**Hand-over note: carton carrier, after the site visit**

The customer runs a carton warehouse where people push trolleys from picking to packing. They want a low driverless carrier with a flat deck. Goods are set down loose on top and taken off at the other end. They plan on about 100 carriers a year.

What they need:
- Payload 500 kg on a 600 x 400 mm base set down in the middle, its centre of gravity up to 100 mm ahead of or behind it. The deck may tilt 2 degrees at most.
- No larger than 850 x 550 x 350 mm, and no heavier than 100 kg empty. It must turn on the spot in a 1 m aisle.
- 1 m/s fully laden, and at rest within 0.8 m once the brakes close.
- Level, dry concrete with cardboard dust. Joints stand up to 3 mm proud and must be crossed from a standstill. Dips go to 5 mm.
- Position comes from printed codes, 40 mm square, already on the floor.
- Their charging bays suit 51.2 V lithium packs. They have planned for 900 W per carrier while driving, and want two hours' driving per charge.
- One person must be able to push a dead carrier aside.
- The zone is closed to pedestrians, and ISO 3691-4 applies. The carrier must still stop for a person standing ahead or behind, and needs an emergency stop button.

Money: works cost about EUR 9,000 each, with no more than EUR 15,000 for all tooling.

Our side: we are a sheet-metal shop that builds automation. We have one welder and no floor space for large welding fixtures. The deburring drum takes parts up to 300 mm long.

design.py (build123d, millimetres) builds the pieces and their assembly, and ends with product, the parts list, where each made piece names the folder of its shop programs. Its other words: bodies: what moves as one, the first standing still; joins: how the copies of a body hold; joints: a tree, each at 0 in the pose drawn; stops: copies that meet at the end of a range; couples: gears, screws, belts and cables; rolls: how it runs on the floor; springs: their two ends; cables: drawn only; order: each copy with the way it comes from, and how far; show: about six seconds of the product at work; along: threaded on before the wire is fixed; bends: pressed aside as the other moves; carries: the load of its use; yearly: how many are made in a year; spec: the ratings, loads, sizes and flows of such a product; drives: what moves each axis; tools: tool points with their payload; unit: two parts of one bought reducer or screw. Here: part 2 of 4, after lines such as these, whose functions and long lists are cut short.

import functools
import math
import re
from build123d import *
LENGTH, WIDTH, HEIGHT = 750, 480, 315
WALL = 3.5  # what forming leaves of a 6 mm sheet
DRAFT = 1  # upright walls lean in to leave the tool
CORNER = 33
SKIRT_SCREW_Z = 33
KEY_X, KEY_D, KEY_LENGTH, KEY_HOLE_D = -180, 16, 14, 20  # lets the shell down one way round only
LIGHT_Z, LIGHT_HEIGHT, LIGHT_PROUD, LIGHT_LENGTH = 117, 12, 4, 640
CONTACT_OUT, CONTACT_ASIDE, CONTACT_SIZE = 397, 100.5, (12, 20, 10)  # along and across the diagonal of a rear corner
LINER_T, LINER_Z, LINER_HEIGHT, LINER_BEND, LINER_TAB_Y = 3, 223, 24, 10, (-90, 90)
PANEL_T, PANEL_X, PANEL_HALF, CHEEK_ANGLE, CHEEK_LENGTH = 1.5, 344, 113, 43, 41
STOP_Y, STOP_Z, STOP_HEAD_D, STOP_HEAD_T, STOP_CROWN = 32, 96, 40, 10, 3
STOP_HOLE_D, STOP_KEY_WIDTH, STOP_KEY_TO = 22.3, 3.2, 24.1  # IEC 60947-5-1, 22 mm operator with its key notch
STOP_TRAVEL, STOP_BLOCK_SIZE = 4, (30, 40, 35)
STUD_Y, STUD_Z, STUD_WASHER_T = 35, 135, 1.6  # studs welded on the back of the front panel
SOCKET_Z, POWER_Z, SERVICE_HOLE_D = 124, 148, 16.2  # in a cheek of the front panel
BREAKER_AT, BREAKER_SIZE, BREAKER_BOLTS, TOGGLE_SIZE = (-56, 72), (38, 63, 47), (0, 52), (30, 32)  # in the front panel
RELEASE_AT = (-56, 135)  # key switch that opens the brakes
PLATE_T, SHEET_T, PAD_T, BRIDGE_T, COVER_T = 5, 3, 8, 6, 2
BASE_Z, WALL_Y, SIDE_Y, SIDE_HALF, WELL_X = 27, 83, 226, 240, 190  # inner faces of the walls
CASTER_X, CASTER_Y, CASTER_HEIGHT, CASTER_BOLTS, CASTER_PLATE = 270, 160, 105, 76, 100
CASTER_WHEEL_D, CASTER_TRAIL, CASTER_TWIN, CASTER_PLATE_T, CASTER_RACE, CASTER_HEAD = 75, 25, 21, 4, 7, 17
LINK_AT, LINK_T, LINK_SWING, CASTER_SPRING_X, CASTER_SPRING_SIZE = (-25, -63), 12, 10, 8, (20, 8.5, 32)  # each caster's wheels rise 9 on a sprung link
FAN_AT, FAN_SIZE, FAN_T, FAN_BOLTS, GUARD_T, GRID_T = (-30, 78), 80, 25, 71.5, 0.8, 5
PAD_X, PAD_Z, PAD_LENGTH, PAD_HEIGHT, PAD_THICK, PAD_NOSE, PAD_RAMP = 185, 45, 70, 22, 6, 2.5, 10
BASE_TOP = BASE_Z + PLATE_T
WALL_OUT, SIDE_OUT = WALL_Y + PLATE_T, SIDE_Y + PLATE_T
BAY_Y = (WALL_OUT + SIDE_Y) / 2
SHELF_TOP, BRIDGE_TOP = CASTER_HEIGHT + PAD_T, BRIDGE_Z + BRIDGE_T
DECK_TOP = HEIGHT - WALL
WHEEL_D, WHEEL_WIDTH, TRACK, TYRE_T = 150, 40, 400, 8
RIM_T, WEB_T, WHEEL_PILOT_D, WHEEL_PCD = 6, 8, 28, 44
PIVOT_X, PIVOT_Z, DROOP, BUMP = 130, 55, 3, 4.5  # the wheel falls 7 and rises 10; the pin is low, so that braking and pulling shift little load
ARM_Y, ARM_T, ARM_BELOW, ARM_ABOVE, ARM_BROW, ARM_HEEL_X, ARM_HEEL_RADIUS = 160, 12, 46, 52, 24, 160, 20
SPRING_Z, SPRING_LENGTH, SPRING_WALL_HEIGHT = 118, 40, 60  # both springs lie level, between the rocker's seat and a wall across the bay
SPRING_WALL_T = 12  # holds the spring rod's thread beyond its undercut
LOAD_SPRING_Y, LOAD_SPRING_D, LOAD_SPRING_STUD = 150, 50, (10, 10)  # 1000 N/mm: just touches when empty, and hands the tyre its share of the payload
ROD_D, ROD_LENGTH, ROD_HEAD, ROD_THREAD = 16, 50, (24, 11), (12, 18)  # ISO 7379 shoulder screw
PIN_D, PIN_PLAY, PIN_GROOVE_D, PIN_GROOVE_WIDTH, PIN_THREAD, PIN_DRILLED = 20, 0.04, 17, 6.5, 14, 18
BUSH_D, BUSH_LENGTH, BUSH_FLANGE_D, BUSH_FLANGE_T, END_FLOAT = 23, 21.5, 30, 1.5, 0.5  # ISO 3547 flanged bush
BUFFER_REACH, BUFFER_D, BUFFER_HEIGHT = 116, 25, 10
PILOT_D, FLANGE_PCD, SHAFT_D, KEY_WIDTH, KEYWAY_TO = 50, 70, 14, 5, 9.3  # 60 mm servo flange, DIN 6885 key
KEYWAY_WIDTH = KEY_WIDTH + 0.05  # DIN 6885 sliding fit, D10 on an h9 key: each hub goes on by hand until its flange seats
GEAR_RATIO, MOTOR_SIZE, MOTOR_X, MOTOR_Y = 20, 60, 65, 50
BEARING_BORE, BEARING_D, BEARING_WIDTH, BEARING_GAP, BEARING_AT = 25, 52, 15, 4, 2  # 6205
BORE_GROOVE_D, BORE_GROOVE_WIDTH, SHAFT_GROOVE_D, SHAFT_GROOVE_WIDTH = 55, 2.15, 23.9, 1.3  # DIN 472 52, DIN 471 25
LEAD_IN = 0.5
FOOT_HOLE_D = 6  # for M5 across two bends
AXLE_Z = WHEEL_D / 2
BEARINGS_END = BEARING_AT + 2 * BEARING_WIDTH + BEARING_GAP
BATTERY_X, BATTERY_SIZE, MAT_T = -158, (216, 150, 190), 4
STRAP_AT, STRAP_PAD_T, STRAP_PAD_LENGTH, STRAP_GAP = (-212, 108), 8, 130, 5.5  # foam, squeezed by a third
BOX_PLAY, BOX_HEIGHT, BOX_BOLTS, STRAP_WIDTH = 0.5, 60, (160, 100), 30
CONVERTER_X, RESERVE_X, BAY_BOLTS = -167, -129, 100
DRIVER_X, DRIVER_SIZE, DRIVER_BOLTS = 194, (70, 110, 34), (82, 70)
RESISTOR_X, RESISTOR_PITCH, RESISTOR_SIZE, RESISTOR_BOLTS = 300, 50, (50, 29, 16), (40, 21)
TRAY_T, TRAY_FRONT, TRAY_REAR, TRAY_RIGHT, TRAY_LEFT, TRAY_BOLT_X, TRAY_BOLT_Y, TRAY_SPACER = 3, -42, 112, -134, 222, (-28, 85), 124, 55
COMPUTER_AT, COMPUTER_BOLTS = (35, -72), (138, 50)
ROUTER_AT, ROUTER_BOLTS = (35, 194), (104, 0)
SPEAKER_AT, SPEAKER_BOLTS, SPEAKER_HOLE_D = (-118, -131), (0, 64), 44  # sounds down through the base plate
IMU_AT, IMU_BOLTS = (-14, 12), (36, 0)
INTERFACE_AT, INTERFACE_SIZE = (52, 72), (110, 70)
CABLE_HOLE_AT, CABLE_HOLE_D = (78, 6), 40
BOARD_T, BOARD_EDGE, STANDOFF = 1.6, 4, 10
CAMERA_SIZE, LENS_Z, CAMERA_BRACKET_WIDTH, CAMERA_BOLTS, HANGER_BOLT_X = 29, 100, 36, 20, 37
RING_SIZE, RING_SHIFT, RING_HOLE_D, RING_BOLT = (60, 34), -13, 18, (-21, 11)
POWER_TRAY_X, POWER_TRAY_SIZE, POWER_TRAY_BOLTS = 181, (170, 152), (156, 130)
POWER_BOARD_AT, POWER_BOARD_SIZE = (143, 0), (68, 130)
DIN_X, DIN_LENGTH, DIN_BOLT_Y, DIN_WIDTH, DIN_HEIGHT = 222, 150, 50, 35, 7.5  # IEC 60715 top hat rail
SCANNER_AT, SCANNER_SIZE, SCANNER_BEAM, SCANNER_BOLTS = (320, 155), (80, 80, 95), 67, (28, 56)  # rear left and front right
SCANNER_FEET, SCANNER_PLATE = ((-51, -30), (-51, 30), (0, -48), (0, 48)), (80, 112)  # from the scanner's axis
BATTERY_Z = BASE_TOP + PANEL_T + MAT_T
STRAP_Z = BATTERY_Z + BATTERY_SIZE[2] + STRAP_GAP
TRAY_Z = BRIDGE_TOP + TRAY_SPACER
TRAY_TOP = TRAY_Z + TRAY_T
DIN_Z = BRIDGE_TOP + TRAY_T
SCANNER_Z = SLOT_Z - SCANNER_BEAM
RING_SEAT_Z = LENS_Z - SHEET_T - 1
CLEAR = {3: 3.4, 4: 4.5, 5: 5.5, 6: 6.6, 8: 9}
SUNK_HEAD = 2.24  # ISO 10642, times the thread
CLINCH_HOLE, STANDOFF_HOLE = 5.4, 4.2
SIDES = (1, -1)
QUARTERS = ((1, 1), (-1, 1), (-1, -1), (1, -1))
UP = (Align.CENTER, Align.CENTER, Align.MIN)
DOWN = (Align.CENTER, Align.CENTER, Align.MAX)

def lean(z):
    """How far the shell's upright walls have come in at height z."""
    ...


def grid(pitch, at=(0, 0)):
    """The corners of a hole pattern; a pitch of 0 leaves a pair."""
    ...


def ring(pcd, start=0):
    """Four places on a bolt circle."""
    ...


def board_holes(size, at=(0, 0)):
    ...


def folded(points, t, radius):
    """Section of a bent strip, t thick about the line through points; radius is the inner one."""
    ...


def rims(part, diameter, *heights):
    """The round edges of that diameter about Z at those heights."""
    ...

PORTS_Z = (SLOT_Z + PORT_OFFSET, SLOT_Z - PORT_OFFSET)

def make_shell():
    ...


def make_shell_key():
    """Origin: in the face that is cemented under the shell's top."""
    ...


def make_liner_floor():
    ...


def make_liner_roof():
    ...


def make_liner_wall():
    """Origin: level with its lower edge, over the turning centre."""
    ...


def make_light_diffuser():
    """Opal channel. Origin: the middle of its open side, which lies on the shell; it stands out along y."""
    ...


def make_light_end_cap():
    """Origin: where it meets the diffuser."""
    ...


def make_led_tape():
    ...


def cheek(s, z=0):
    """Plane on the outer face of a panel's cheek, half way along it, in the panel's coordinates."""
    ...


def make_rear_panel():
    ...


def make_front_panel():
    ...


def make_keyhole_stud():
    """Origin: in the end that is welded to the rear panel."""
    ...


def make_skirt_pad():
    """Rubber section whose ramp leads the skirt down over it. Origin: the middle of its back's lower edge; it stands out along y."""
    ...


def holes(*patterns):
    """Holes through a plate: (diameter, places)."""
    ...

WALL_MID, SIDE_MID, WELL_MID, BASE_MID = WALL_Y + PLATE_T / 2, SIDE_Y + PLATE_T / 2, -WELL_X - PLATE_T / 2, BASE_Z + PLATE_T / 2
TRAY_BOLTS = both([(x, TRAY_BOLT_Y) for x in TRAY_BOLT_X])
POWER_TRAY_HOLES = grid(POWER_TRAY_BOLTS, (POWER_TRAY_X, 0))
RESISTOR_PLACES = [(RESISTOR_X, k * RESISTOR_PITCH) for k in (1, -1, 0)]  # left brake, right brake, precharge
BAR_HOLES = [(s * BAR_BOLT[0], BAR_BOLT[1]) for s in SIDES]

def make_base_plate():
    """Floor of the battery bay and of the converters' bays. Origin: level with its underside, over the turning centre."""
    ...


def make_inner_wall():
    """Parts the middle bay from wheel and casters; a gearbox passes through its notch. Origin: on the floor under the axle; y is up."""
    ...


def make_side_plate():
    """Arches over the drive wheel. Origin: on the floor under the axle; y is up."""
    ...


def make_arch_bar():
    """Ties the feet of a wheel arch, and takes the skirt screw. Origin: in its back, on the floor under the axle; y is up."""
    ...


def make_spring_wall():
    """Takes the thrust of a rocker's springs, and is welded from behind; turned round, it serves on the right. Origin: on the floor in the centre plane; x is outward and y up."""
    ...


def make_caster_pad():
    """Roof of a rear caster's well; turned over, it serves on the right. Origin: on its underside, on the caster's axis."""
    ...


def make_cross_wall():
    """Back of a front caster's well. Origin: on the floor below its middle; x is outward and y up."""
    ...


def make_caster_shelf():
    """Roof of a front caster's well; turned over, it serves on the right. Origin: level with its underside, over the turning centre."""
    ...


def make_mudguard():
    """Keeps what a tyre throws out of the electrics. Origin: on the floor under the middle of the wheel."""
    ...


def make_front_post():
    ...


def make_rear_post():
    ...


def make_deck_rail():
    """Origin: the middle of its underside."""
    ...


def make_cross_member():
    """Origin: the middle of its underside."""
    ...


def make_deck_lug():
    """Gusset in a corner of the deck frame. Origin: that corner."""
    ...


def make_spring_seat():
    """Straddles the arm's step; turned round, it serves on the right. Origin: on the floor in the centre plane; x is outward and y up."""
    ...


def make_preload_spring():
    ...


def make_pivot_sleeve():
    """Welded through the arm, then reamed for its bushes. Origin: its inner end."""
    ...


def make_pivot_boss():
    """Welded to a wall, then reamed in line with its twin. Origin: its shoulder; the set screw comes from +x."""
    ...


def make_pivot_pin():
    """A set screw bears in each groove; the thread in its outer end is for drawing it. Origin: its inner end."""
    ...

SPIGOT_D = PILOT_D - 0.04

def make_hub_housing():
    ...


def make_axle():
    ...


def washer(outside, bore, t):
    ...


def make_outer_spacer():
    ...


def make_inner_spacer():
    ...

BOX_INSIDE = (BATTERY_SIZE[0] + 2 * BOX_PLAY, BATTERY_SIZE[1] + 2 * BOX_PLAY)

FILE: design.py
def make_battery_retainer():
    """Origin: level with its feet."""
    t, y = SHEET_T, BOX_INSIDE[1] / 2 + SHEET_T
    top, foot = STRAP_Z - SHELF_TOP + t / 2, STRAP_AT[1] + 9
    with BuildPart() as strap:
        extrude(Plane.YZ * folded([(-foot, t / 2), (-y, t / 2), (-y, top), (y, top), (y, t / 2), (foot, t / 2)], t, t), STRAP_WIDTH / 2, both=True)
        with Locations(*grid((0, 2 * STRAP_AT[1]))):
            Hole(FOOT_HOLE_D / 2)
    return strap.part


TRAY_NUTS = grid(COMPUTER_BOLTS, COMPUTER_AT) + grid(ROUTER_BOLTS, ROUTER_AT) + grid(IMU_BOLTS, IMU_AT)
TRAY_STANDOFFS = board_holes(INTERFACE_SIZE, INTERFACE_AT)
HANGER_BOLTS = grid((0, CAMERA_BOLTS), (HANGER_BOLT_X, 0))


def make_electronics_tray():
    """Origin: on its underside, over the turning centre."""
    with BuildPart() as tray:
        with BuildSketch():
            with Locations((TRAY_FRONT, TRAY_RIGHT)):
                RectangleRounded(TRAY_REAR - TRAY_FRONT, TRAY_LEFT - TRAY_RIGHT, 8, align=Align.MIN)
            with Locations(CABLE_HOLE_AT):
                Circle(CABLE_HOLE_D / 2, mode=Mode.SUBTRACT)
        extrude(amount=TRAY_T)
        holes((CLEAR[5], TRAY_BOLTS), (CLEAR[3], HANGER_BOLTS), (CLINCH_HOLE, TRAY_NUTS), (STANDOFF_HOLE, TRAY_STANDOFFS))
    return tray.part


DIN_BOLTS = grid((0, 2 * DIN_BOLT_Y), (DIN_X, 0))
POWER_STANDOFFS = board_holes(POWER_BOARD_SIZE, POWER_BOARD_AT)


def make_power_tray():
    """Shuts the bridge's hatch. Origin: on its underside, over the turning centre."""
    with BuildPart() as tray:
        with BuildSketch():
            with Locations((POWER_TRAY_X, 0)):
                RectangleRounded(*POWER_TRAY_SIZE, 5)
        extrude(amount=TRAY_T)
        holes((CLEAR[5], POWER_TRAY_HOLES), (CLINCH_HOLE, DIN_BOLTS), (STANDOFF_HOLE, POWER_STANDOFFS))
    return tray.part


CAMERA_SCREW_Z, LENS_HOLE_D = LENS_Z + 40, 14
RING_BOLTS = grid((0, 2 * RING_BOLT[1]), (RING_BOLT[0], 0))


def make_camera_bracket():
    """Hangs the floor camera and its ring light between the gearboxes. Origin: on the lens axis, under the ring light's seat."""
    t, x, top = SHEET_T, CAMERA_SIZE / 2 + SHEET_T / 2, TRAY_Z - RING_SEAT_Z
    with BuildPart() as bracket:
        extrude(Plane.XZ * folded([(RING_BOLT[0] - 8, t / 2), (x, t / 2), (x, top - t / 2), (HANGER_BOLT_X + 9, top - t / 2)], t, t), CAMERA_BRACKET_WIDTH / 2, both=True)
        Hole(LENS_HOLE_D / 2, t)
        with Locations(*RING_BOLTS):
            Hole(3 / 2, t)
        with Locations(*[(px, py, top) for px, py in HANGER_BOLTS]):
            Hole(3 / 2, t)
        with Locations(Plane.YZ.offset(x)):
            with Locations(*grid((CAMERA_BOLTS, 0), (0, CAMERA_SCREW_Z - RING_SEAT_Z))):
                Hole(CLEAR[3] / 2, t)
    return bracket.part


SCANNER_SCREWS = grid(SCANNER_BOLTS)


def make_scanner_bracket():
    """Origin: on its underside, on the scanner's axis."""
    with BuildPart() as bracket:
        with BuildSketch():
            with Locations((SCANNER_FEET[0][0] - 7, 0)):
                RectangleRounded(*SCANNER_PLATE, 12, align=(Align.MIN, Align.CENTER))
        extrude(amount=SHEET_T)
        holes((CLEAR[5], [*SCANNER_FEET, *SCANNER_SCREWS]))
    return bracket.part


# ================================================================ circuit boards
def bare_board(size, holes, shift=0, window=0):
    with BuildPart(mode=Mode.PRIVATE) as board:
        with BuildSketch():
            with Locations((shift, 0)):
                RectangleRounded(*size, 2)
            if window:
                Circle(window / 2, mode=Mode.SUBTRACT)
        extrude(amount=BOARD_T)
        with Locations(*holes):
            Hole(3.2 / 2)
    return board.part


# where each plug stands on its board
POWER_PLUGS = {"battery": (10, -46), "contactors": (10, -4), "24 V": (-24, -26), "12 V": (-24, -46), "left driver": (16, 46), "right driver": (-16, 46)}
POLE_PITCH, WIRE_PITCH = 7.2, 2.5  # XT60, JST XH
INTERFACE_PLUGS = {
    "supply": (-37, -27), "computer": (-24, -27), "serial": (-10, -27), "imu": (5, -27), "ring light": (18, -27), "speaker": (29, -27), "fan": (40, -27),
    "router": (-38, 27), "battery": (-24, 27), "drivers": (-9, 27), "left light": (5, 27), "upper sensor": (21, 27), "lower sensor": (37, 27), "right light": (48, 0), "power button": (-48, 0)}
RING_PLUG = (-37, 0)


def make_power_board():
    return bare_board(POWER_BOARD_SIZE, board_holes(POWER_BOARD_SIZE))


def make_interface_board():
    return bare_board(INTERFACE_SIZE, board_holes(INTERFACE_SIZE))


def make_ring_light_board():
    return bare_board(RING_SIZE, RING_BOLTS, RING_SHIFT, RING_HOLE_D)


# ================================================================ bought units, to their catalogue sizes
PLUG = 8  # how far a mated plug stands out


def plugs(ports):
    """Adds a keyed plug in its socket at each of ports: (place on the case, way out, width)."""
    for at, way, width in ports.values():
        with BuildSketch(Plane(at, z_dir=way), mode=Mode.PRIVATE) as section:
            Rectangle(width, width)
            chamfer(section.vertices().sort_by_distance((-width, -width, 0))[0], width / 4)
        extrude(section.sketch, PLUG, dir=way)


def servo_section(chamfered):
    with BuildSketch(mode=Mode.PRIVATE) as section:
        Rectangle(MOTOR_SIZE, MOTOR_SIZE)
        chamfer(section.vertices(), chamfered)
    return section.sketch


def key_outline(z):
    """Parallel key 5 x 22 about height z; it stands out along x."""
    with BuildSketch(Plane.YZ, mode=Mode.PRIVATE) as key:
        with Locations((0, z)):
            SlotOverall(22, KEY_WIDTH - 0.04, rotation=90)
    return key.sketch


SHAFT_FIT_D = SHAFT_D - 0.02
GEAR_AXIS = MOTOR_Y - ARM_Y + ARM_T  # the input axis, from the gearbox's flange


def make_gearbox_housing():
    """Origin: in the output flange; the input comes from +x."""
    with BuildPart() as housing:
        extrude(servo_section(2), 12, dir=(0, 0, -1))
        Cylinder(SPIGOT_D / 2, 3, align=UP)
        Cylinder(MOTOR_SIZE / 2 - 0.5, -GEAR_AXIS, align=DOWN)
        extrude(Plane.XY.offset(GEAR_AXIS) * servo_section(3), MOTOR_SIZE / 2, both=True)
        inlet = Plane((MOTOR_X, 0, GEAR_AXIS), x_dir=(0, 1, 0), z_dir=(1, 0, 0))
        extrude(inlet * servo_section(2), MOTOR_X - MOTOR_SIZE / 2, dir=(-1, 0, 0))
        for d, start, end in ((17.1, 3, -20), (50, -20, -62), (20.1, -62, GEAR_AXIS + 24), (50, GEAR_AXIS + 24, GEAR_AXIS - 22)):
            with Locations((0, 0, start)):
                Cylinder(d / 2, start - end, align=DOWN, mode=Mode.SUBTRACT)
        with Locations(*ring(FLANGE_PCD, 45)):
            Hole(5 / 2, 12)
        with Locations(inlet):
            for d, depth in ((PILOT_D, 4), (32, 32), (17.1, 45)):
                Hole(d / 2, depth)
            with Locations(*ring(FLANGE_PCD, 45)):
                Hole(4 / 2, 12)
    return housing.part


def make_gearbox_output():
    """Keyed output shaft with the planet carrier and the crown wheel."""
    with BuildPart() as output:
        for d, start, end in ((SHAFT_FIT_D, 35, 4), (17, 4, -20.1), (44, -20.1, -61.9), (20, -61.9, GEAR_AXIS + 16), (44, GEAR_AXIS + 18, GEAR_AXIS + 11)):
            with Locations((0, 0, start)):
                Cylinder(d / 2, start - end, align=DOWN)
        chamfer(rims(output, SHAFT_D, 35), LEAD_IN)
        extrude(key_outline(21), KEYWAY_TO - 0.3)
    return output.part


def make_gearbox_input():
    """Keyed hub with the bevel pinion. Origin: in the motor flange, z toward the motor."""
    with BuildPart() as pinion:
        for d, start, end in ((28, -6, -31.9), (17, -31.9, -44), (20, -44, -53)):
            with Locations((0, 0, start)):
                Cylinder(d / 2, start - end, align=DOWN)
        Hole(SHAFT_D / 2, 30.5)
        Box(KEYWAY_TO, KEYWAY_WIDTH, 30.5, align=(Align.MIN, Align.CENTER, Align.MAX), mode=Mode.SUBTRACT)
    return pinion.part


STATOR_LENGTH, BRAKE_LENGTH, ENCODER_LENGTH, PLUG_RISE = 95, 35, 25, 37
MOTOR_PORTS = {"phases": ((13, PLUG_RISE, 45), (0, 0, -1), 13)}
BRAKE_PORTS = {"coil": ((0, PLUG_RISE, 12), (0, 0, -1), 9)}
ENCODER_PORTS = {"signal": ((-12, PLUG_RISE, 10), (0, 0, -1), 10)}


def servo_case(length, bore, ports):
    """One section of the motor along z, with its angled socket on top."""
    with BuildPart(mode=Mode.PRIVATE) as case:
        extrude(servo_section(17), length)
        with Locations((0, 0, 4)):
            Cylinder(bore / 2, length - 8, align=UP, mode=Mode.SUBTRACT)
        for at, _, width in ports.values():
            with Locations((at[0], PLUG_RISE + width / 2, at[2])):
                Box(width, width / 2 + 12, 14, align=(Align.CENTER, Align.MAX, Align.MIN))
        plugs(ports)
    return case.part


def make_motor_stator():
    """Origin: in the flange, z toward the brake."""
    case = servo_case(STATOR_LENGTH, 33, MOTOR_PORTS)
    with BuildPart() as stator:
        add(case)
        extrude(servo_section(2), 7)
        Cylinder(SPIGOT_D / 2, 3, align=DOWN)
        Hole(15.1 / 2)
        with Locations(*ring(FLANGE_PCD, 45)):
            Hole(CLEAR[4] / 2)
    return stator.part


def make_motor_rotor():
    """Shaft with magnets, brake disc and encoder disc."""
    brake, encoder = STATOR_LENGTH, STATOR_LENGTH + BRAKE_LENGTH
    with BuildPart() as rotor:
        for d, start, end in ((SHAFT_FIT_D, -30, -3), (15, -3, encoder + 14), (32, 7.1, brake - 4.1), (42, brake + 20, brake + 24), (36, encoder + 12, encoder + 14)):
            with Locations((0, 0, start)):
                Cylinder(d / 2, end - start, align=UP)
        chamfer(rims(rotor, SHAFT_D, -30), LEAD_IN)
        extrude(key_outline(-18), KEYWAY_TO - 0.3)
    return rotor.part


def make_motor_brake():
    case = servo_case(BRAKE_LENGTH, 44, BRAKE_PORTS)
    with BuildPart() as brake:
        add(case)
        Cylinder(23, 19.7, align=UP)
        Hole(8)
    return brake.part


def make_motor_encoder():
    case = servo_case(ENCODER_LENGTH, 44, ENCODER_PORTS)
    with BuildPart() as encoder:
        add(case)
        Hole(8, 5)
    return encoder.part


def make_bearing_outer():
    return washer(BEARING_D, 34.2, BEARING_WIDTH)


def make_bearing_inner():
    return washer(33.6, BEARING_BORE, BEARING_WIDTH)


def circlip(outside, bore, t, gap):
    with BuildPart(mode=Mode.PRIVATE) as clip:
        with BuildSketch():
            Circle(outside / 2)
            Circle(bore / 2, mode=Mode.SUBTRACT)
            Rectangle(outside, gap, align=(Align.MIN, Align.CENTER), mode=Mode.SUBTRACT)
        extrude(amount=t)
    return clip.part


def make_bore_circlip():
    return circlip(BORE_GROOVE_D, 46, 2, 12)


def make_shaft_circlip():
    return circlip(30, SHAFT_GROOVE_D, 1.2, 4)


RIM_D = WHEEL_D - 2 * TYRE_T
RIM_BORE, WEB_FILLET, TREAD_RADIUS = RIM_D - 2 * RIM_T, 3, 4


def make_wheel_centre():
    """Origin: in its outer face."""
    with BuildPart() as centre:
        Cylinder(RIM_D / 2, WHEEL_WIDTH, align=DOWN)
        with Locations((0, 0, -WEB_T)):
            Cylinder(RIM_BORE / 2, WHEEL_WIDTH, align=DOWN, mode=Mode.SUBTRACT)
        fillet(rims(centre, RIM_BORE, -WEB_T), WEB_FILLET)
        Hole(WHEEL_PILOT_D / 2)
        chamfer(rims(centre, WHEEL_PILOT_D, -WEB_T) + rims(centre, RIM_BORE, -WHEEL_WIDTH), LEAD_IN)
        holes((CLEAR[6], ring(WHEEL_PCD, 45)))
    return centre.part


def make_tyre():
    """Origin: in its outer face."""
    with BuildPart() as tyre:
        Cylinder(WHEEL_D / 2, WHEEL_WIDTH, align=DOWN)
        fillet(tyre.edges().filter_by(GeomType.CIRCLE), TREAD_RADIUS)
        Hole(RIM_D / 2)
    return tyre.part


BUSH_PRESS = 0.04


def make_pivot_bush():
    """Origin: under its flange."""
    with BuildPart() as bush:
        Cylinder(BUSH_FLANGE_D / 2, BUSH_FLANGE_T, align=UP)
        Cylinder((BUSH_D + BUSH_PRESS) / 2, BUSH_LENGTH - BUSH_FLANGE_T, align=DOWN)
        Hole((PIN_D + PIN_PLAY) / 2)
        chamfer(rims(bush, PIN_D, BUSH_FLANGE_T) + rims(bush, BUSH_D, BUSH_FLANGE_T - BUSH_LENGTH), LEAD_IN)
    return bush.part


def make_buffer():
    with BuildPart() as buffer:
        Cylinder(BUFFER_D / 2, BUFFER_HEIGHT, align=UP)
        Cylinder(6 / 2, BRIDGE_T, align=DOWN)
    return buffer.part


def make_load_spring():
    """Origin: in the face that lies on the spring wall."""
    with BuildPart() as spring:
        Cylinder(LOAD_SPRING_D / 2, SPRING_LENGTH, align=UP)
        fillet(rims(spring, LOAD_SPRING_D, SPRING_LENGTH), 2)
        Cylinder(LOAD_SPRING_STUD[0] / 2, LOAD_SPRING_STUD[1], align=DOWN)
    return spring.part


def make_spring_rod():
    """Draws the preload spring up and guides it; its head ends the wheel's fall. Origin: its shoulder."""
    with BuildPart() as rod:
        Cylinder(ROD_THREAD[0] / 2, ROD_THREAD[1], align=DOWN)
        Cylinder(ROD_D / 2, ROD_LENGTH, align=UP)
        with Locations((0, 0, ROD_LENGTH)):
            Cylinder(ROD_HEAD[0] / 2, ROD_HEAD[1], align=UP)
        chamfer(rims(rod, ROD_THREAD[0], -ROD_THREAD[1]), 1)
        with BuildSketch(Plane.XY.offset(ROD_LENGTH + ROD_HEAD[1])):
            RegularPolygon(ROD_D / 4, 6, major_radius=False)
        extrude(amount=-6, mode=Mode.SUBTRACT)
    return rod.part


def make_caster_plate():
    """Origin: in the mounting face."""
    with BuildPart() as plate:
        with BuildSketch():
            RectangleRounded(CASTER_PLATE, CASTER_PLATE, 10)
        extrude(amount=-CASTER_PLATE_T)
        Cylinder(34, CASTER_RACE, align=DOWN)
        Cylinder(8, CASTER_RACE + 4, align=DOWN)
        with Locations((0, 0, -CASTER_RACE - 4)):
            Cylinder(13, 3, align=DOWN)
        with Locations(*grid((CASTER_BOLTS, CASTER_BOLTS))):
            Hole(CLEAR[8] / 2)
    return plate.part


CASTER_AXLE, CASTER_SEAT = CASTER_WHEEL_D / 2 - CASTER_HEIGHT, -CASTER_HEAD - CASTER_SPRING_SIZE[2]
LINK_PIN_D, LINK_NOSE = 10, (17, 12)


def make_caster_fork():
    """The link's nose lies in its window, which ends the travel both ways."""
    (x, z), (nose, depth), swing = LINK_AT, LINK_NOSE, math.radians(LINK_SWING)
    window = depth / 2 + nose * math.sin(swing) + depth / 2 * math.cos(swing)
    with BuildPart() as fork:
        with Locations((0, 0, -CASTER_HEAD)):
            Cylinder(35, CASTER_HEAD - CASTER_RACE - 0.05, align=UP)
        with BuildSketch(Plane.XZ):
            Polygon((x - 7, -CASTER_HEAD), (x - 21, z + 12), (x - 21, z - 14), (x + 4, z - 14), (x + 10, z - 6), (x + 10, -CASTER_HEAD), align=None)
        extrude(amount=LINK_T, both=True)
        with BuildSketch(Plane.XZ):
            with Locations((x, z + depth / 2)):
                Rectangle(50, window, align=(Align.CENTER, Align.MAX))
            with Locations(LINK_AT):
                Rectangle(22, 40)
        extrude(amount=LINK_T / 2 + 0.1, both=True, mode=Mode.SUBTRACT)
        with Locations(Plane.XZ * Pos(*LINK_AT)):
            Cylinder(LINK_PIN_D / 2, 2 * LINK_T)
        Hole(8.05, CASTER_RACE + 5)
        with Locations((0, 0, -CASTER_RACE - 3.95)):
            Cylinder(14, 3.5, align=DOWN, mode=Mode.SUBTRACT)
    return fork.part


def make_caster_link():
    """Trails from the fork, with the axle at its tail and the spring on its back."""
    (x, z), (nose, depth) = LINK_AT, LINK_NOSE
    with BuildPart() as link:
        with BuildSketch(Plane.XZ):
            Polygon((x, z - 9), (CASTER_TRAIL, CASTER_AXLE - 12), (CASTER_TRAIL + 6, CASTER_AXLE + 10), (CASTER_TRAIL - 7, CASTER_SEAT), (CASTER_SPRING_X - 10, CASTER_SEAT), (x, z + 9), align=None)
            with Locations((CASTER_TRAIL, CASTER_AXLE)):
                Circle(12)
            with Locations(LINK_AT):
                Circle(9)
                Rectangle(nose, depth, align=(Align.MAX, Align.CENTER))
                Circle(LINK_PIN_D / 2 + 0.03, mode=Mode.SUBTRACT)
        extrude(amount=LINK_T / 2, both=True)
        with Locations((CASTER_SPRING_X, 0, CASTER_SEAT)):
            Cylinder(CASTER_SPRING_SIZE[0] / 2 + 0.5, 4, align=DOWN)
            Cylinder(CASTER_SPRING_SIZE[1] / 2 - 0.25, 4, align=UP)
        with Locations(Plane.XZ * Pos(CASTER_TRAIL, CASTER_AXLE)):
            Cylinder(6, 2 * CASTER_TWIN + 22)
            Cylinder(9, 2 * CASTER_TWIN - 20.4)
            with Locations((0, 0, CASTER_TWIN + 9.5), (0, 0, -CASTER_TWIN - 9.5)):
                Cylinder(10, 3)
    return link.part


def make_caster_spring():
    return washer(*CASTER_SPRING_SIZE)


def make_caster_wheel():
    """z points away from the fork."""
    with BuildPart() as wheel:
        Cylinder(CASTER_WHEEL_D / 2, 20)
        fillet(wheel.edges().filter_by(GeomType.CIRCLE), 3)
        with Locations((0, 0, 10)):
            CounterBoreHole(6.03, 26, 2.3)
    return wheel.part


BATTERY_PORTS = {name: ((x, y, BATTERY_SIZE[2]), (0, 0, 1), width) for name, x, y, width in (("plus", -92, -50, 14), ("minus", -92, -26, 14), ("charge", -92, 50, 12), ("bus", 92, 50, 10))}
HANDLE_SIZE, HANDLE_T = (24, 116, 38), 8


def make_battery():
    with BuildPart() as battery:
        Box(*BATTERY_SIZE, align=UP)
        fillet(battery.edges(), 5)
        with BuildSketch(Plane.YZ.shift_origin((0, 0, BATTERY_SIZE[2]))):  # carrying handle
            RectangleRounded(HANDLE_SIZE[1], 2 * HANDLE_SIZE[2], 2 * HANDLE_T)
            RectangleRounded(HANDLE_SIZE[1] - 2 * HANDLE_T, 2 * (HANDLE_SIZE[2] - HANDLE_T), HANDLE_T, mode=Mode.SUBTRACT)
        extrude(amount=HANDLE_SIZE[0] / 2, both=True)
        plugs(BATTERY_PORTS)
    return battery.part


BAY_WIDTH, BAY_FOOT_T, CONVERTER_HEIGHT = 34, 3, 70
RESERVE_HEIGHT = 116  # two tiers of ten AA cells under their charger


def bay_ports(height):
    return {name: ((3, y, height), (0, 0, 1), 12) for name, y in (("in", -25), ("out", 15))}


CONVERTER_PORTS, RESERVE_PORTS = bay_ports(CONVERTER_HEIGHT), bay_ports(RESERVE_HEIGHT)


def bay_unit(height, finned):
    """Case that stands on two lugs, its plugs on top."""
    with BuildPart(mode=Mode.PRIVATE) as unit:
        Box(BAY_WIDTH, BAY_BOLTS + 12, BAY_FOOT_T, align=UP)
        Box(BAY_WIDTH, BAY_BOLTS - 14, height, align=UP)
        if finned:
            with Locations(*[(-BAY_WIDTH / 2, y, BAY_FOOT_T) for y in range(-36, 37, 8)]):
                Box(12, 4, height, align=UP, mode=Mode.SUBTRACT)
        holes((CLEAR[5], grid((0, BAY_BOLTS))))
        plugs(bay_ports(height))
    return unit.part


def make_converter():
    return bay_unit(CONVERTER_HEIGHT, True)


def make_reserve_battery():
    return bay_unit(RESERVE_HEIGHT, False)


def flanged_case(size, bolts, ports):
    """Case on a foot plate with holes for M4."""
    with BuildPart(mode=Mode.PRIVATE) as case:
        Box(*size, align=UP)
        fillet(case.edges().filter_by(Axis.Z), 3)
        with BuildSketch():
            RectangleRounded(max(size[0], bolts[0] + 10), max(size[1], bolts[1] + 10), 3)
        extrude(amount=2)
        with Locations(*grid(bolts)):
            Hole(CLEAR[4] / 2)
        plugs(ports)
    return case.part


DRIVER_PORTS = {name: ((x, y, DRIVER_SIZE[2]), (0, 0, 1), width) for name, x, y, width in (
    ("phases", -22, -36, 13), ("brake", -22, -12, 9), ("encoder", -22, 12, 10), ("supply", -22, 36, 14), ("resistor", 22, -36, 10), ("safety", 22, -12, 10), ("bus in", 22, 12, 9), ("bus out", 22, 36, 9))}


def make_servo_driver():
    case = flanged_case(DRIVER_SIZE, DRIVER_BOLTS, DRIVER_PORTS)
    with BuildPart() as driver:
        add(case)
        with Locations(*[(x, 0, DRIVER_SIZE[2]) for x in (-8, 0, 8)]):  # cooling fins
            Box(4, DRIVER_SIZE[1], 8, align=DOWN, mode=Mode.SUBTRACT)
    return driver.part


RESISTOR_PORTS = {"leads": ((0, 0, RESISTOR_SIZE[2]), (0, 0, 1), 11)}


def make_resistor():
    length, width, height = RESISTOR_SIZE
    with BuildPart() as resistor:
        Box(length, width, 2, align=UP)
        Box(length, width - 15, height, align=UP)
        holes((CLEAR[3], grid(RESISTOR_BOLTS)[::2]))
        plugs(RESISTOR_PORTS)
    return resistor.part


COMPUTER_SIZE, ROUTER_SIZE, IMU_SIZE, SPEAKER_SIZE = (126, 72, 45), (92, 50, 25), (26, 26, 14), (52, 52, 22)
COMPUTER_PORTS = {name: ((x, 36, 26), (0, 1, 0), 12) for name, x in (("supply", -24), ("serial", -4), ("network", 16), ("camera", 44))}
ROUTER_PORTS = {name: ((x, -12, 25), (0, 0, 1), 11) for name, x in (("supply", -30), ("computer", 0), ("safety", 30))}
IMU_PORTS = {"signal": ((0, 0, 14), (0, 0, 1), 8)}
SPEAKER_PORTS = {"signal": ((16, 0, 22), (0, 0, 1), 8)}


def make_computer():
    case = flanged_case(COMPUTER_SIZE, COMPUTER_BOLTS, COMPUTER_PORTS)
    with BuildPart() as computer:
        add(case)
        with Locations(*[(0, y, COMPUTER_SIZE[2]) for y in range(-28, 29, 8)]):  # cooling fins
            Box(COMPUTER_SIZE[0], 4, 8, align=DOWN, mode=Mode.SUBTRACT)
    return computer.part


def make_router():
    case = flanged_case(ROUTER_SIZE, ROUTER_BOLTS, ROUTER_PORTS)
    with BuildPart() as router:
        add(case)
        with Locations(*[(s * 36, 14, ROUTER_SIZE[2]) for s in SIDES]):  # stub aerials
            Cylinder(4, 36, align=UP)
    return router.part


def make_inertial_sensor():
    return flanged_case(IMU_SIZE, IMU_BOLTS, IMU_PORTS)


def make_speaker():
    case = flanged_case(SPEAKER_SIZE, SPEAKER_BOLTS, SPEAKER_PORTS)
    with BuildPart() as speaker:
        add(case)
        Cone(SPEAKER_HOLE_D / 2, 6, 9, align=UP, mode=Mode.SUBTRACT)
    return speaker.part


CAMERA_PORTS = {"signal": ((-3, 0, 58), (0, 0, 1), 11)}


def make_floor_camera():
    """Origin: the front of the lens."""
    with BuildPart() as camera:
        Cylinder(10, 18, align=UP)
        with Locations((0, 0, 18)):
            Box(CAMERA_SIZE, CAMERA_SIZE, 40, align=UP)
        with Locations(*[Plane((CAMERA_SIZE / 2, y, CAMERA_SCREW_Z - LENS_Z), z_dir=(1, 0, 0)) for _, y in grid((0, CAMERA_BOLTS))]):
            Hole(3 / 2, 6)
        plugs(CAMERA_PORTS)
    return camera.part


SCANNER_PORTS = {"signal": ((-22, -SCANNER_SIZE[1] / 2, 28), (0, -1, 0), 12)}

def make_laser_scanner():
    body, optics, head = SCANNER_BEAM - 16, 28, SCANNER_SIZE[0] / 2 - 6
    with BuildPart() as scanner:
        with BuildSketch():
            RectangleRounded(*SCANNER_SIZE[:2], 12)
        extrude(amount=body)
        with Locations((0, 0, body)):
            Cone(head - 5, head - 1, optics, align=UP)
        with Locations((0, 0, SCANNER_SIZE[2])):
            Cylinder(head, SCANNER_SIZE[2] - body - optics, align=DOWN)
        fillet(rims(scanner, 2 * head, SCANNER_SIZE[2]), 4)
        with Locations(*SCANNER_SCREWS):
            Hole(5 / 2, 8)
        plugs(SCANNER_PORTS)
    return scanner.part


SENSOR_X, SENSOR_SIZE = 362, (14, 12, 18)
SENSOR_PORTS = {"signal": ((-SENSOR_SIZE[0], 0, 0), (-1, 0, 0), 5)}


def make_rear_sensor():
    """Origin: in its lens face."""
    with BuildPart() as sensor:
        Box(*SENSOR_SIZE, align=(Align.MAX, Align.CENTER, Align.CENTER))
        plugs(SENSOR_PORTS)
    return sensor.part


FAN_PORTS = {"supply": ((-33, 20, -FAN_T), (0, 0, -1), 6)}


def make_fan():
    """Blows filtered air in, which leaves by the gaps in the floor and keeps dust out of them. Origin: in its inlet face."""
    with BuildPart() as fan:
        with BuildSketch():
            RectangleRounded(FAN_SIZE, FAN_SIZE, 4)
            Circle(FAN_SIZE / 2 - 2, mode=Mode.SUBTRACT)
            Circle(16)
            with PolarLocations(27, 7):
                Rectangle(25, 4, rotation=20)
        extrude(amount=-FAN_T)
        with Locations(*grid((FAN_BOLTS, FAN_BOLTS))):
            Hole(CLEAR[4] / 2)
        plugs(FAN_PORTS)
    return fan.part


def make_fan_filter():
    with BuildPart() as mat:
        Cylinder(FAN_SIZE / 2 - 2, PLATE_T, align=UP)
    return mat.part


GUARD_WEB = 1.6


def make_filter_grid():
    """Holds the filter off the fan's rotor, and fingers too while the panel is out. Origin: in the face that the filter lies on."""
    with BuildPart() as frame:
        with BuildSketch():
            RectangleRounded(FAN_SIZE, FAN_SIZE, 4)
            Circle(FAN_SIZE / 2 - 4, mode=Mode.SUBTRACT)
        extrude(amount=-GRID_T)
        with BuildSketch():
            for radius in range(30, 0, -6):
                Circle(radius)
                Circle(radius - GUARD_WEB, mode=Mode.SUBTRACT)
            for turn in (45, -45):
                Rectangle(FAN_SIZE, GUARD_WEB, rotation=turn)
        extrude(amount=-2)
        holes((CLEAR[4], grid((FAN_BOLTS, FAN_BOLTS))))
    return frame.part


def make_fan_guard():
    with BuildPart() as guard:
        with BuildSketch():
            for radius in range(33, 0, -6):
                Circle(radius)
                Circle(radius - GUARD_WEB, mode=Mode.SUBTRACT)
            for turn in (45, -45):
                Rectangle(FAN_BOLTS * math.sqrt(2), GUARD_WEB, rotation=turn)
            with Locations(*grid((FAN_BOLTS, FAN_BOLTS))):
                Circle(CLEAR[4] / 2 + GUARD_WEB)
                Circle(CLEAR[4] / 2, mode=Mode.SUBTRACT)
        extrude(amount=-GUARD_T)
    return guard.part


def make_grommet():
    """Origin: level with the tray's underside."""
    with BuildPart() as grommet:
        Cylinder(CABLE_HOLE_D / 2, TRAY_T, align=UP)
        for z, side in ((0, DOWN), (TRAY_T, UP)):
            with Locations((0, 0, z)):
                Cylinder(CABLE_HOLE_D / 2 + 1.5, 2, align=side)
        Hole(CABLE_HOLE_D / 2 - 2)
        fillet(rims(grommet, CABLE_HOLE_D - 4, -2, TRAY_T + 2), 1.5)
    return grommet.part


PIN_BLOCK_PORTS = {"lead": ((-CONTACT_SIZE[0] / 2, 0, 4), (-1, 0, 0), 6)}
CONTACT_PAD_PORTS = {"lead": ((-CONTACT_SIZE[0] / 2 - 1, 0, CONTACT_SIZE[2]), (0, 0, 1), 6)}


def make_light_pins():
    """Two spring pins, as the shell's weight presses them in. Origin: the middle of its foot."""
    with BuildPart() as block:
        Box(*CONTACT_SIZE[:2], CONTACT_SIZE[2] - 2, align=UP)
        with Locations(*grid((0, CONTACT_SIZE[1] / 2))):
            Cylinder(1, CONTACT_SIZE[2], align=UP)
        plugs(PIN_BLOCK_PORTS)
    return block.part


def make_light_pad():
    """Its underside has the two lands that meet the pins. Origin: the middle of its back's lower edge."""
    with BuildPart() as pad:
        Box(CONTACT_SIZE[0] + 2, *CONTACT_SIZE[1:], align=(Align.MAX, Align.CENTER, Align.MIN))
        plugs(CONTACT_PAD_PORTS)
    return pad.part


CLIP_HEIGHT, CLIP_BORE = 7, 6  # from the foot to the cable's middle


def make_cable_clip():
    """Open ring on a foot; the cable runs along x."""
    with BuildPart() as clip:
        Box(12, 12, 1.5, align=UP)
        with BuildSketch(Plane.YZ):
            Rectangle(3, CLIP_HEIGHT, align=(Align.CENTER, Align.MIN))
            with Locations((0, CLIP_HEIGHT)):
                Circle(CLIP_BORE / 2 + 1.2)
                Circle(CLIP_BORE / 2, mode=Mode.SUBTRACT)
                Rectangle(3, CLIP_BORE, align=(Align.CENTER, Align.MIN), mode=Mode.SUBTRACT)
        extrude(amount=3, both=True)
    return clip.part


BEZEL, COLLAR, STOP_THREAD, STOP_BARREL = 14, 5, 9, 22
STOP_PORTS = {"contacts": ((0, 0, -STOP_BLOCK_SIZE[2]), (0, 0, -1), 12)}


def make_stop_switch():
    """Origin: in the panel's face."""
    with BuildPart() as switch:
        Cone(17, 14.5, BEZEL, align=UP)
        Cylinder(22 / 2, STOP_THREAD, align=DOWN)
        Cylinder(20 / 2, STOP_BARREL, align=DOWN)
        Box(STOP_KEY_WIDTH - 0.4, STOP_KEY_TO - STOP_HOLE_D / 2 - 0.4, PANEL_T - 0.3, align=(Align.CENTER, Align.MIN, Align.MAX))
        with Locations((0, 0, BEZEL)):
            CounterBoreHole(6.05, 7.55, 0.1, 16)
    return switch.part


def make_stop_contacts():
    """Clips on the switch's barrel once the panel is on. Origin: in its front face."""
    with BuildPart() as block:
        Box(*STOP_BLOCK_SIZE, align=DOWN)
        Hole(20 / 2, STOP_BARREL - STOP_THREAD)
        plugs(STOP_PORTS)
    return block.part


def make_stop_collar():
    return washer(32, 12.1, COLLAR)


def make_stop_head():
    """Origin: the underside of the mushroom."""
    with BuildPart() as head:
        with BuildSketch(Plane.XZ):
            with BuildLine():
                Polyline((0, STOP_HEAD_T), (0, 0), (STOP_HEAD_D / 2, 0), (STOP_HEAD_D / 2, STOP_HEAD_T - STOP_CROWN))
                TangentArc((0, STOP_HEAD_T), (STOP_HEAD_D / 2, STOP_HEAD_T - STOP_CROWN), tangent=(1, 0))
            make_face()
        revolve(axis=Axis.Z)
        fillet(rims(head, STOP_HEAD_D, STOP_HEAD_T - STOP_CROWN), 3)
        fillet(rims(head, STOP_HEAD_D, 0), 1.5)
        Cylinder(6, 20, align=DOWN)
    return head.part


SERVICE_PORTS = {"lead": ((0, 0, -18), (0, 0, -1), 9)}


def service_fitting(socket):
    """Origin: in the panel's face."""
    with BuildPart(mode=Mode.PRIVATE) as fitting:
        Cylinder(9.5, 2, align=UP)
        Cylinder(16 / 2, 18, align=DOWN)
        with Locations((0, 0, 2)):
            Hole(6, 9 if socket else 0.5)
        plugs(SERVICE_PORTS)
    return fitting.part


def make_charge_socket():
    return service_fitting(True)


def make_power_button():
    return service_fitting(False)


def make_brake_release():
    fitting = service_fitting(False)
    with BuildPart() as switch:
        add(fitting)
        with Locations((0, 0, 2)):  # keyway
            Box(2, 8, 10, align=DOWN, mode=Mode.SUBTRACT)
    return switch.part


BREAKER_PORTS = {name: ((BREAKER_SIZE[0] / 2, y, -34), (1, 0, 0), 12) for name, y in (("plus in", 22.5), ("minus in", 7.5), ("plus out", -7.5), ("minus out", -22.5))}


def make_breaker():
    """Its flush rocker lies in the panel. Origin: in the face that lies on the panel's back."""
    with BuildPart() as breaker:
        Box(*BREAKER_SIZE, align=DOWN)
        with BuildSketch():
            RectangleRounded(*TOGGLE_SIZE, 1)
        extrude(amount=PANEL_T)
        with Locations(*grid(BREAKER_BOLTS)):
            Hole(3 / 2, 6)
        plugs(BREAKER_PORTS)
    return breaker.part


def make_din_rail():
    with BuildPart() as rail:
        half = DIN_WIDTH / 2
        extrude(Plane.XZ * folded([(-half, DIN_HEIGHT - 0.5), (-13, DIN_HEIGHT - 0.5), (-13, 0.5), (13, 0.5), (13, DIN_HEIGHT - 0.5), (half, DIN_HEIGHT - 0.5)], 1, 0.5), DIN_LENGTH / 2, both=True)
        with Locations(*grid((0, 2 * DIN_BOLT_Y))):
            Hole(CLEAR[4] / 2)
    return rail.part


def rail_device(length, width, height, nose, ports):
    """Case whose foot hooks under both edges of the rail. Origin: on top of the rail."""
    with BuildPart(mode=Mode.PRIVATE) as device:
        with Locations((0, 0, -3)):
            Box(length, width, height + 3, align=UP)
            if nose:
                Box(45, width, height + nose + 3, align=UP)
        with BuildSketch(Plane.XZ):
            Rectangle(DIN_WIDTH + 0.1, 1, align=(Align.CENTER, Align.MAX))
            Rectangle(DIN_WIDTH - 4, 4, align=(Align.CENTER, Align.MAX))
        extrude(amount=width, both=True, mode=Mode.SUBTRACT)
        plugs(ports)
    return device.part


MODULE_WIDTH, SAFETY_WIDTH, END_STOP_WIDTH = 36, 45, 8
CONTACTOR_PORTS = {"front": ((-33, 0, 45), (0, 0, 1), 16), "rear": ((33, 0, 45), (0, 0, 1), 16), "coil": ((0, 0, 61), (0, 0, 1), 9)}
SAFETY_PORTS = {name: ((x, y, z), (math.copysign(1, x), 0, 0), 10) for name, x, y, z in (
    ("supply", -42, 14, 90), ("network", -42, 0, 90), ("front scanner", -42, -14, 90), ("left driver", -42, 14, 72), ("release", -42, 0, 72), ("right driver", -42, -14, 72),
    ("stop", -42, 0, 54), ("front stop", -42, 17, 54), ("rear scanner", 42, 14, 35.5), ("first coil", 42, -14, 42), ("second coil", 42, 0, 42))}


def make_contactor():
    return rail_device(84, MODULE_WIDTH, 45, 16, CONTACTOR_PORTS)


def make_safety_controller():
    return rail_device(84, SAFETY_WIDTH, 100, 0, SAFETY_PORTS)


def make_end_stop():
    return rail_device(44, END_STOP_WIDTH, 28, 0, {})


SPACER_STUD, SPACER_THREAD = 7, 8


def make_spacer(height):
    with BuildPart() as spacer:
        with BuildSketch():
            RegularPolygon(4, 6, major_radius=False)
        extrude(amount=height)
        Cylinder(5 / 2, SPACER_STUD, align=DOWN)
        with Locations((0, 0, height)):
            Hole(5 / 2, SPACER_THREAD)
    return spacer.part


CARTON_SIZE, CARTON_X = (365, 300, 305), 28
CARTON_T = 3


def make_carton():
    with BuildPart() as carton:
        Box(*CARTON_SIZE, align=UP)
        fillet(carton.edges(), 3)
        with Locations((0, 0, CARTON_T)):
            Box(*(size - 2 * CARTON_T for size in CARTON_SIZE), align=UP, mode=Mode.SUBTRACT)
    return carton.part


# ================================================================ standard parts
SOCKET_HEADS = {3: (5.5, 2.5), 4: (7, 3), 5: (8.5, 4), 6: (10, 5), 8: (13, 6)}  # head, key


def make_socket_screw(d, length):
    head, key = SOCKET_HEADS[d]
    with BuildPart() as screw:
        Cylinder(head / 2, d, align=UP)
        Cylinder(d / 2, length, align=DOWN)
        with BuildSketch(Plane.XY.offset(d)):
            RegularPolygon(key / 2, 6, major_radius=False)
        extrude(amount=-0.55 * d, mode=Mode.SUBTRACT)
    return screw.part


def make_button_screw(d, length):
    with BuildPart() as screw:
        Cylinder(0.95 * d, 0.55 * d, align=UP)
        fillet(rims(screw, 1.9 * d, 0.55 * d), 0.47 * d)
        Cylinder(d / 2, length, align=DOWN)
        with BuildSketch(Plane.XY.offset(0.55 * d)):
            RegularPolygon(0.3 * d, 6, major_radius=False)
        extrude(amount=-0.4 * d, mode=Mode.SUBTRACT)
    return screw.part


def make_sunk_screw(d, length):
    with BuildPart() as screw:
        Cone(d / 2, d * SUNK_HEAD / 2, d * (SUNK_HEAD - 1) / 2, align=DOWN)
        Cylinder(d / 2, length, align=DOWN)
        with BuildSketch():
            RegularPolygon(d / 3, 6, major_radius=False)
        extrude(amount=-0.5 * d, mode=Mode.SUBTRACT)
    return screw.part


def make_nut(d, flats, height):
    with BuildPart() as nut:
        with BuildSketch():
            RegularPolygon(flats / 2, 6, major_radius=False)
            Circle(d / 2, mode=Mode.SUBTRACT)
        extrude(amount=height)
    return nut.part


def make_set_screw(d, length):
    with BuildPart() as screw:
        Cylinder(d / 2, length, align=DOWN)
        with BuildSketch():
            RegularPolygon(d / 4, 6, major_radius=False)
        extrude(amount=-0.55 * d, mode=Mode.SUBTRACT)
    return screw.part


def make_clinch_nut():
    with BuildPart() as nut:
        Cylinder(7.9 / 2, 2, align=UP)
        Cylinder(CLINCH_HOLE / 2, 0.9, align=DOWN)
        Hole(4 / 2)
    return nut.part


def make_stud():
    with BuildPart() as stud:
        Cylinder(4 / 2, 12, align=UP)
        Cylinder(5.5 / 2, 0.8, align=UP)
    return stud.part


# ================================================================ places
def at(point, way=(0, 0, 1), x_dir=None):
    return Plane(point, x_dir=x_dir, z_dir=way).location


def on(place, points, z=0, turn=(0, 0, 0)):
    """Places on a pattern of points, in the plane z of place."""
    return [place * Location((x, y, z), turn) for x, y in points]


def corner(sx, sy, x, y, z):
    """A piece that is drawn for the corner +x +y, turned into the corner sx, sy."""
    return Location((sx * x, sy * y, z), 90 * QUARTERS.index((sx, sy)))


def upright(inner_y):
    """A lengthwise wall on the left and on the right."""
    return [at((0, y, 0), (0, -1, 0), (1, 0, 0)) for y in (inner_y + PLATE_T, -inner_y)]


def over_casters(x, y):
    """A thick plate on the left, and turned over on the right."""
    return [Pos(x, y, CASTER_HEIGHT), Location((x, -y, SHELF_TOP), FLIP)]


def across(x, t):
    """A plate t thick across the left bay from x on, and turned round across the right."""
    return [at((x + (1 - s) * t / 2, 0, 0), (s, 0, 0), (0, s, 0)) for s in SIDES]


def on_spring_walls(y):
    """A place on the front of each spring wall; z points forward."""
    return [at((WELL_X, s * y, SPRING_Z), (-1, 0, 0)) for s in SIDES]


def on_pivot(s, y, way=1):
    """A place on the pin of side s; z points outward, or inward, and x down."""
    return at((PIVOT_X, s * y, PIVOT_Z), (0, s * way, 0), (0, 0, -1))


ORIGIN, FLIP = Location(), (180, 0, 0)
ENDS = (ORIGIN, Rot(0, 0, 180))  # rear, front; also left, right
AXLES = [at((0, s * ARM_Y, AXLE_Z), (0, s, 0), (-s, 0, 0)) for s in SIDES]
GEARBOXES = [at((0, s * (ARM_Y - ARM_T), AXLE_Z), (0, s, 0), (1, 0, 0)) for s in SIDES]
HUBS = [place * Pos(0, 0, ARM_T) for place in GEARBOXES]
MOTORS = [at((MOTOR_X, s * MOTOR_Y, AXLE_Z), (1, 0, 0), (0, 1, 0)) for s in SIDES]
BRAKES = [place * Pos(0, 0, STATOR_LENGTH) for place in MOTORS]
ENCODERS = [place * Pos(0, 0, BRAKE_LENGTH) for place in BRAKES]
BEARINGS = [place * Pos(0, 0, z) for place in HUBS for z in (BEARING_AT, BEARINGS_END - BEARING_WIDTH)]
BOSSES = [on_pivot(s, y, way) for s in SIDES for y, way in ((WALL_OUT, 1), (SIDE_Y, -1))]
SET_SCREW_LENGTH = 10
CASTERS = [Pos(sx * CASTER_X, sy * CASTER_Y, CASTER_HEIGHT) for sx, sy in QUARTERS]
PANELS = [end * Pos(PANEL_X, 0, 0) for end in ENDS]
PANEL_FACES = [place * Plane.YZ.location for place in PANELS]
STOPS = [face * Pos(STOP_Y, STOP_Z, PANEL_T) for face in PANEL_FACES]
STOP_CONTACTS = [place * Pos(0, 0, -STOP_THREAD) for place in STOPS]
FILTER = PANEL_FACES[0] * Pos(*FAN_AT, -PLATE_T)
FAN = FILTER * Pos(0, 0, -GRID_T)
ARCH_BARS = [end * at((0, SIDE_OUT, 0), (0, 1, 0), (-1, 0, 0)) for end in ENDS]
SOCKET, POWER_BUTTON = (PANELS[1] * cheek(-1, z).location for z in (SOCKET_Z, POWER_Z))
BREAKER, RELEASE = PANEL_FACES[1] * Pos(*BREAKER_AT), PANEL_FACES[1] * Pos(*RELEASE_AT, PANEL_T)
SCANNERS = [end * Pos(*SCANNER_AT, SCANNER_Z) for end in ENDS]
SPACERS = {"Tray spacer": TRAY_SPACER, "Rear scanner spacer": SCANNER_Z - SHEET_T - BRIDGE_TOP, "Front scanner spacer": SCANNER_Z - SHEET_T - SHELF_TOP, "Rear liner spacer": LINER_Z - BRIDGE_TOP, "Front liner spacer": LINER_Z - SHELF_TOP}
SENSORS = [Pos(SENSOR_X, 0, z) for z in PORTS_Z]
LIGHTS = [end * Location((0, WIDTH / 2 - lean(LIGHT_Z), LIGHT_Z), (DRAFT, 0, 0)) for end in ENDS]
CONTACT_Z = BRIDGE_TOP + CONTACT_SIZE[2]
CORNER_INSIDE = (LENGTH / 2 + WIDTH / 2 - CORNER) / math.sqrt(2) - WALL - lean(CONTACT_Z)
LIGHT_PINS = [Rot(0, 0, s * 45) * Pos(CONTACT_OUT, -s * CONTACT_ASIDE, BRIDGE_TOP) for s in SIDES]
LIGHT_PADS = [place * Location((CORNER_INSIDE - CONTACT_OUT, 0, CONTACT_SIZE[2]), (0, -DRAFT, 0)) * Pos(0, 0, (CORNER_INSIDE - CONTACT_OUT) * math.tan(math.radians(DRAFT))) for place in LIGHT_PINS]
SKIRT_SCREWS = [end * at((0, WIDTH / 2 - lean(SKIRT_SCREW_Z - 5), SKIRT_SCREW_Z), (0, 1, 0)) for end in ENDS]
PANEL_SCREWS = [face * Pos(0, SKIRT_SCREW_Z, PANEL_T) for face in PANEL_FACES]
BATTERY = Pos(BATTERY_X, 0, BATTERY_Z)
DRIVERS = [Pos(DRIVER_X, s * BAY_Y, BRIDGE_TOP) for s in SIDES]
RESISTORS = on(ORIGIN, RESISTOR_PLACES, BRIDGE_TOP)
CONVERTERS = [Pos(CONVERTER_X, s * BAY_Y, BASE_TOP) for s in SIDES]
RESERVE = Pos(RESERVE_X, BAY_Y, BASE_TOP)
CLIP_X, CLIP_Y = (-30, 54), (140, 111, 98, 84, -84, -98, -112, -140)  # on the bridge's arms, under the long runs
CLIPS = [Pos(x, y, BRIDGE_TOP) for x in CLIP_X for y in CLIP_Y]
SPEAKER = Pos(*SPEAKER_AT, BASE_TOP)
COMPUTER, ROUTER, IMU = (Pos(*place, TRAY_TOP) for place in (COMPUTER_AT, ROUTER_AT, IMU_AT))
CAMERA = Pos(0, 0, LENS_Z)
RING_SPACER = 3
RING_LIGHT = Location((0, 0, RING_SEAT_Z - RING_SPACER), FLIP)
INTERFACE = Pos(*INTERFACE_AT, TRAY_Z + STANDOFF)
POWER_BOARD = Pos(*POWER_BOARD_AT, BRIDGE_TOP + STANDOFF)
RAIL_ROW = 2 * MODULE_WIDTH + SAFETY_WIDTH
CONTACTORS = [Pos(DIN_X, (k + 0.5) * MODULE_WIDTH - RAIL_ROW / 2, DIN_Z + DIN_HEIGHT) for k in range(2)]
SAFETY = Pos(DIN_X, (RAIL_ROW - SAFETY_WIDTH) / 2, DIN_Z + DIN_HEIGHT)

if __name__ == "__main__":
    diffuser, end_cap, tape, skirt_pad, light_pins, light_pad = make_light_diffuser(), make_light_end_cap(), make_led_tape(), make_skirt_pad(), make_light_pins(), make_light_pad()
    liner_floor, liner_wall, liner_roof, scanner_bracket = make_liner_floor(), make_liner_wall(), make_liner_roof(), make_scanner_bracket()
    inner_wall, side_plate, cross_wall, shelf, mudguard = make_inner_wall(), make_side_plate(), make_cross_wall(), make_caster_shelf(), make_mudguard()
    front_post, rear_post, deck_rail, cross_member, deck_lug = make_front_post(), make_rear_post(), make_deck_rail(), make_cross_member(), make_deck_lug()
    caster_pad, sleeve, boss, pin, bush, buffer = make_caster_pad(), make_pivot_sleeve(), make_pivot_boss(), make_pivot_pin(), make_pivot_bush(), make_buffer()
    hub, axle, wheel_centre, tyre = make_hub_housing(), make_axle(), make_wheel_centre(), make_tyre()
    outer_spacer, inner_spacer, bearing_outer, bearing_inner = make_outer_spacer(), make_inner_spacer(), make_bearing_outer(), make_bearing_inner()
    bore_circlip, shaft_circlip = make_bore_circlip(), make_shaft_circlip()
    gear_housing, gear_output, gear_input = make_gearbox_housing(), make_gearbox_output(), make_gearbox_input()
    stator, rotor, brake, encoder = make_motor_stator(), make_motor_rotor(), make_motor_brake(), make_motor_encoder()
    caster_plate, caster_fork, caster_link, caster_spring, caster_wheel = make_caster_plate(), make_caster_fork(), make_caster_link(), make_caster_spring(), make_caster_wheel()
    spring_wall, spring_seat, preload_spring, load_spring, spring_rod = make_spring_wall(), make_spring_seat(), make_preload_spring(), make_load_spring(), make_spring_rod()
    arch_bar, bar_screw, keyhole_stud = make_arch_bar(), make_sunk_screw(5, 10), make_keyhole_stud()
    driver, resistor, converter, contactor, end_stop = make_servo_driver(), make_resistor(), make_converter(), make_contactor(), make_end_stop()
    scanner, sensor, cable_clip = make_laser_scanner(), make_rear_sensor(), make_cable_clip()
    stop_switch, stop_collar, stop_head, stop_nut, stop_contacts = make_stop_switch(), make_stop_collar(), make_stop_head(), make_nut(22, 26, 6), make_stop_contacts()
    spacer = {name: make_spacer(height) for name, height in SPACERS.items()}
    cap = {size: make_socket_screw(*size) for size in ((3, 6), (3, 8), (4, 6), (4, 8), (4, 16), (4, 35), (5, 8), (5, 10), (5, 16), (6, 20), (8, 12), (8, 16))}
    button = {size: make_button_screw(*size) for size in ((3, 6), (4, 6), (5, 8), (5, 10), (6, 16))}
    bright_washer, panel_washer, standoff, ring_spacer = washer(10, 5.3, 1), washer(12, 4.3, STUD_WASHER_T), washer(STANDOFF_HOLE, 3, STANDOFF), washer(6, 3.2, RING_SPACER)
    deck_screw, set_screw, stud, stud_nut, clinch_nut, service_nut = make_sunk_screw(6, 12), make_set_screw(6, SET_SCREW_LENGTH), make_stud(), make_nut(4, 7, 5), make_clinch_nut(), make_nut(16, 19, 3)

    assembly = Compound(children=[
        ORIGIN * make_shell(),  # Shell-1
        Pos(KEY_X, 0, DECK_TOP) * make_shell_key(),  # Shell key-1
        PANELS[0] * make_rear_panel(),  # Rear panel-1
        PANELS[1] * make_front_panel(),  # Front panel-1
        *[place * diffuser for place in LIGHTS],  # Light diffuser
        *[place * tape for place in LIGHTS],  # LED tape
        *[place * Rot(0, turn, 0) * Pos(LIGHT_LENGTH / 2, 0, 0) * end_cap for place in LIGHTS for turn in (0, 180)],  # Light end cap
        *[place * light_pad for place in LIGHT_PADS],  # Light contact pad
        *[place * light_pins for place in LIGHT_PINS],  # Light contact pins
        *[end * Pos(s * PAD_X, SIDE_OUT, PAD_Z) * skirt_pad for end in ENDS for s in SIDES],  # Skirt pad
        *[place * bright_washer for place in SKIRT_SCREWS + PANEL_SCREWS],  # Bright washer
        *[place * Pos(0, 0, 1) * button[5, 10] for place in SKIRT_SCREWS],  # Skirt screw
        *[place * Pos(0, 0, 1) * button[5, 8] for place in PANEL_SCREWS],  # Panel screw
        *[place * stop_switch for place in STOPS],  # Stop switch
        *[place * Pos(0, 0, BEZEL) * stop_collar for place in STOPS],  # Stop collar
        *[place * Pos(0, 0, BEZEL + COLLAR + STOP_TRAVEL) * stop_head for place in STOPS],  # Stop head
        *[place * Location((0, 0, -PANEL_T), FLIP) * stop_nut for place in STOPS],  # Stop nut
        *[place * stop_contacts for place in STOP_CONTACTS],  # Stop contacts
        Pos(CARTON_X, 0, HEIGHT) * make_carton(),  # Carton-1

        Pos(0, 0, BASE_Z) * make_base_plate(),  # Base plate-1
        *[place * inner_wall for place in upright(WALL_Y)],  # Inner wall
        *[place * side_plate for place in upright(SIDE_Y)],  # Side plate
        *[at((WELL_MID - s * PLATE_T / 2, s * BAY_Y, 0), (s, 0, 0), (0, s, 0)) * cross_wall for s in SIDES],  # Cross wall
        *[place * spring_wall for place in across(WELL_X, SPRING_WALL_T)],  # Spring wall
        *[place * caster_pad for place in over_casters(CASTER_X, CASTER_Y)],  # Caster pad
        *[place * arch_bar for place in ARCH_BARS],  # Arch bar
        *[hole * bar_screw for place in ARCH_BARS for hole in on(place, BAR_HOLES, PLATE_T)],  # Bar screw
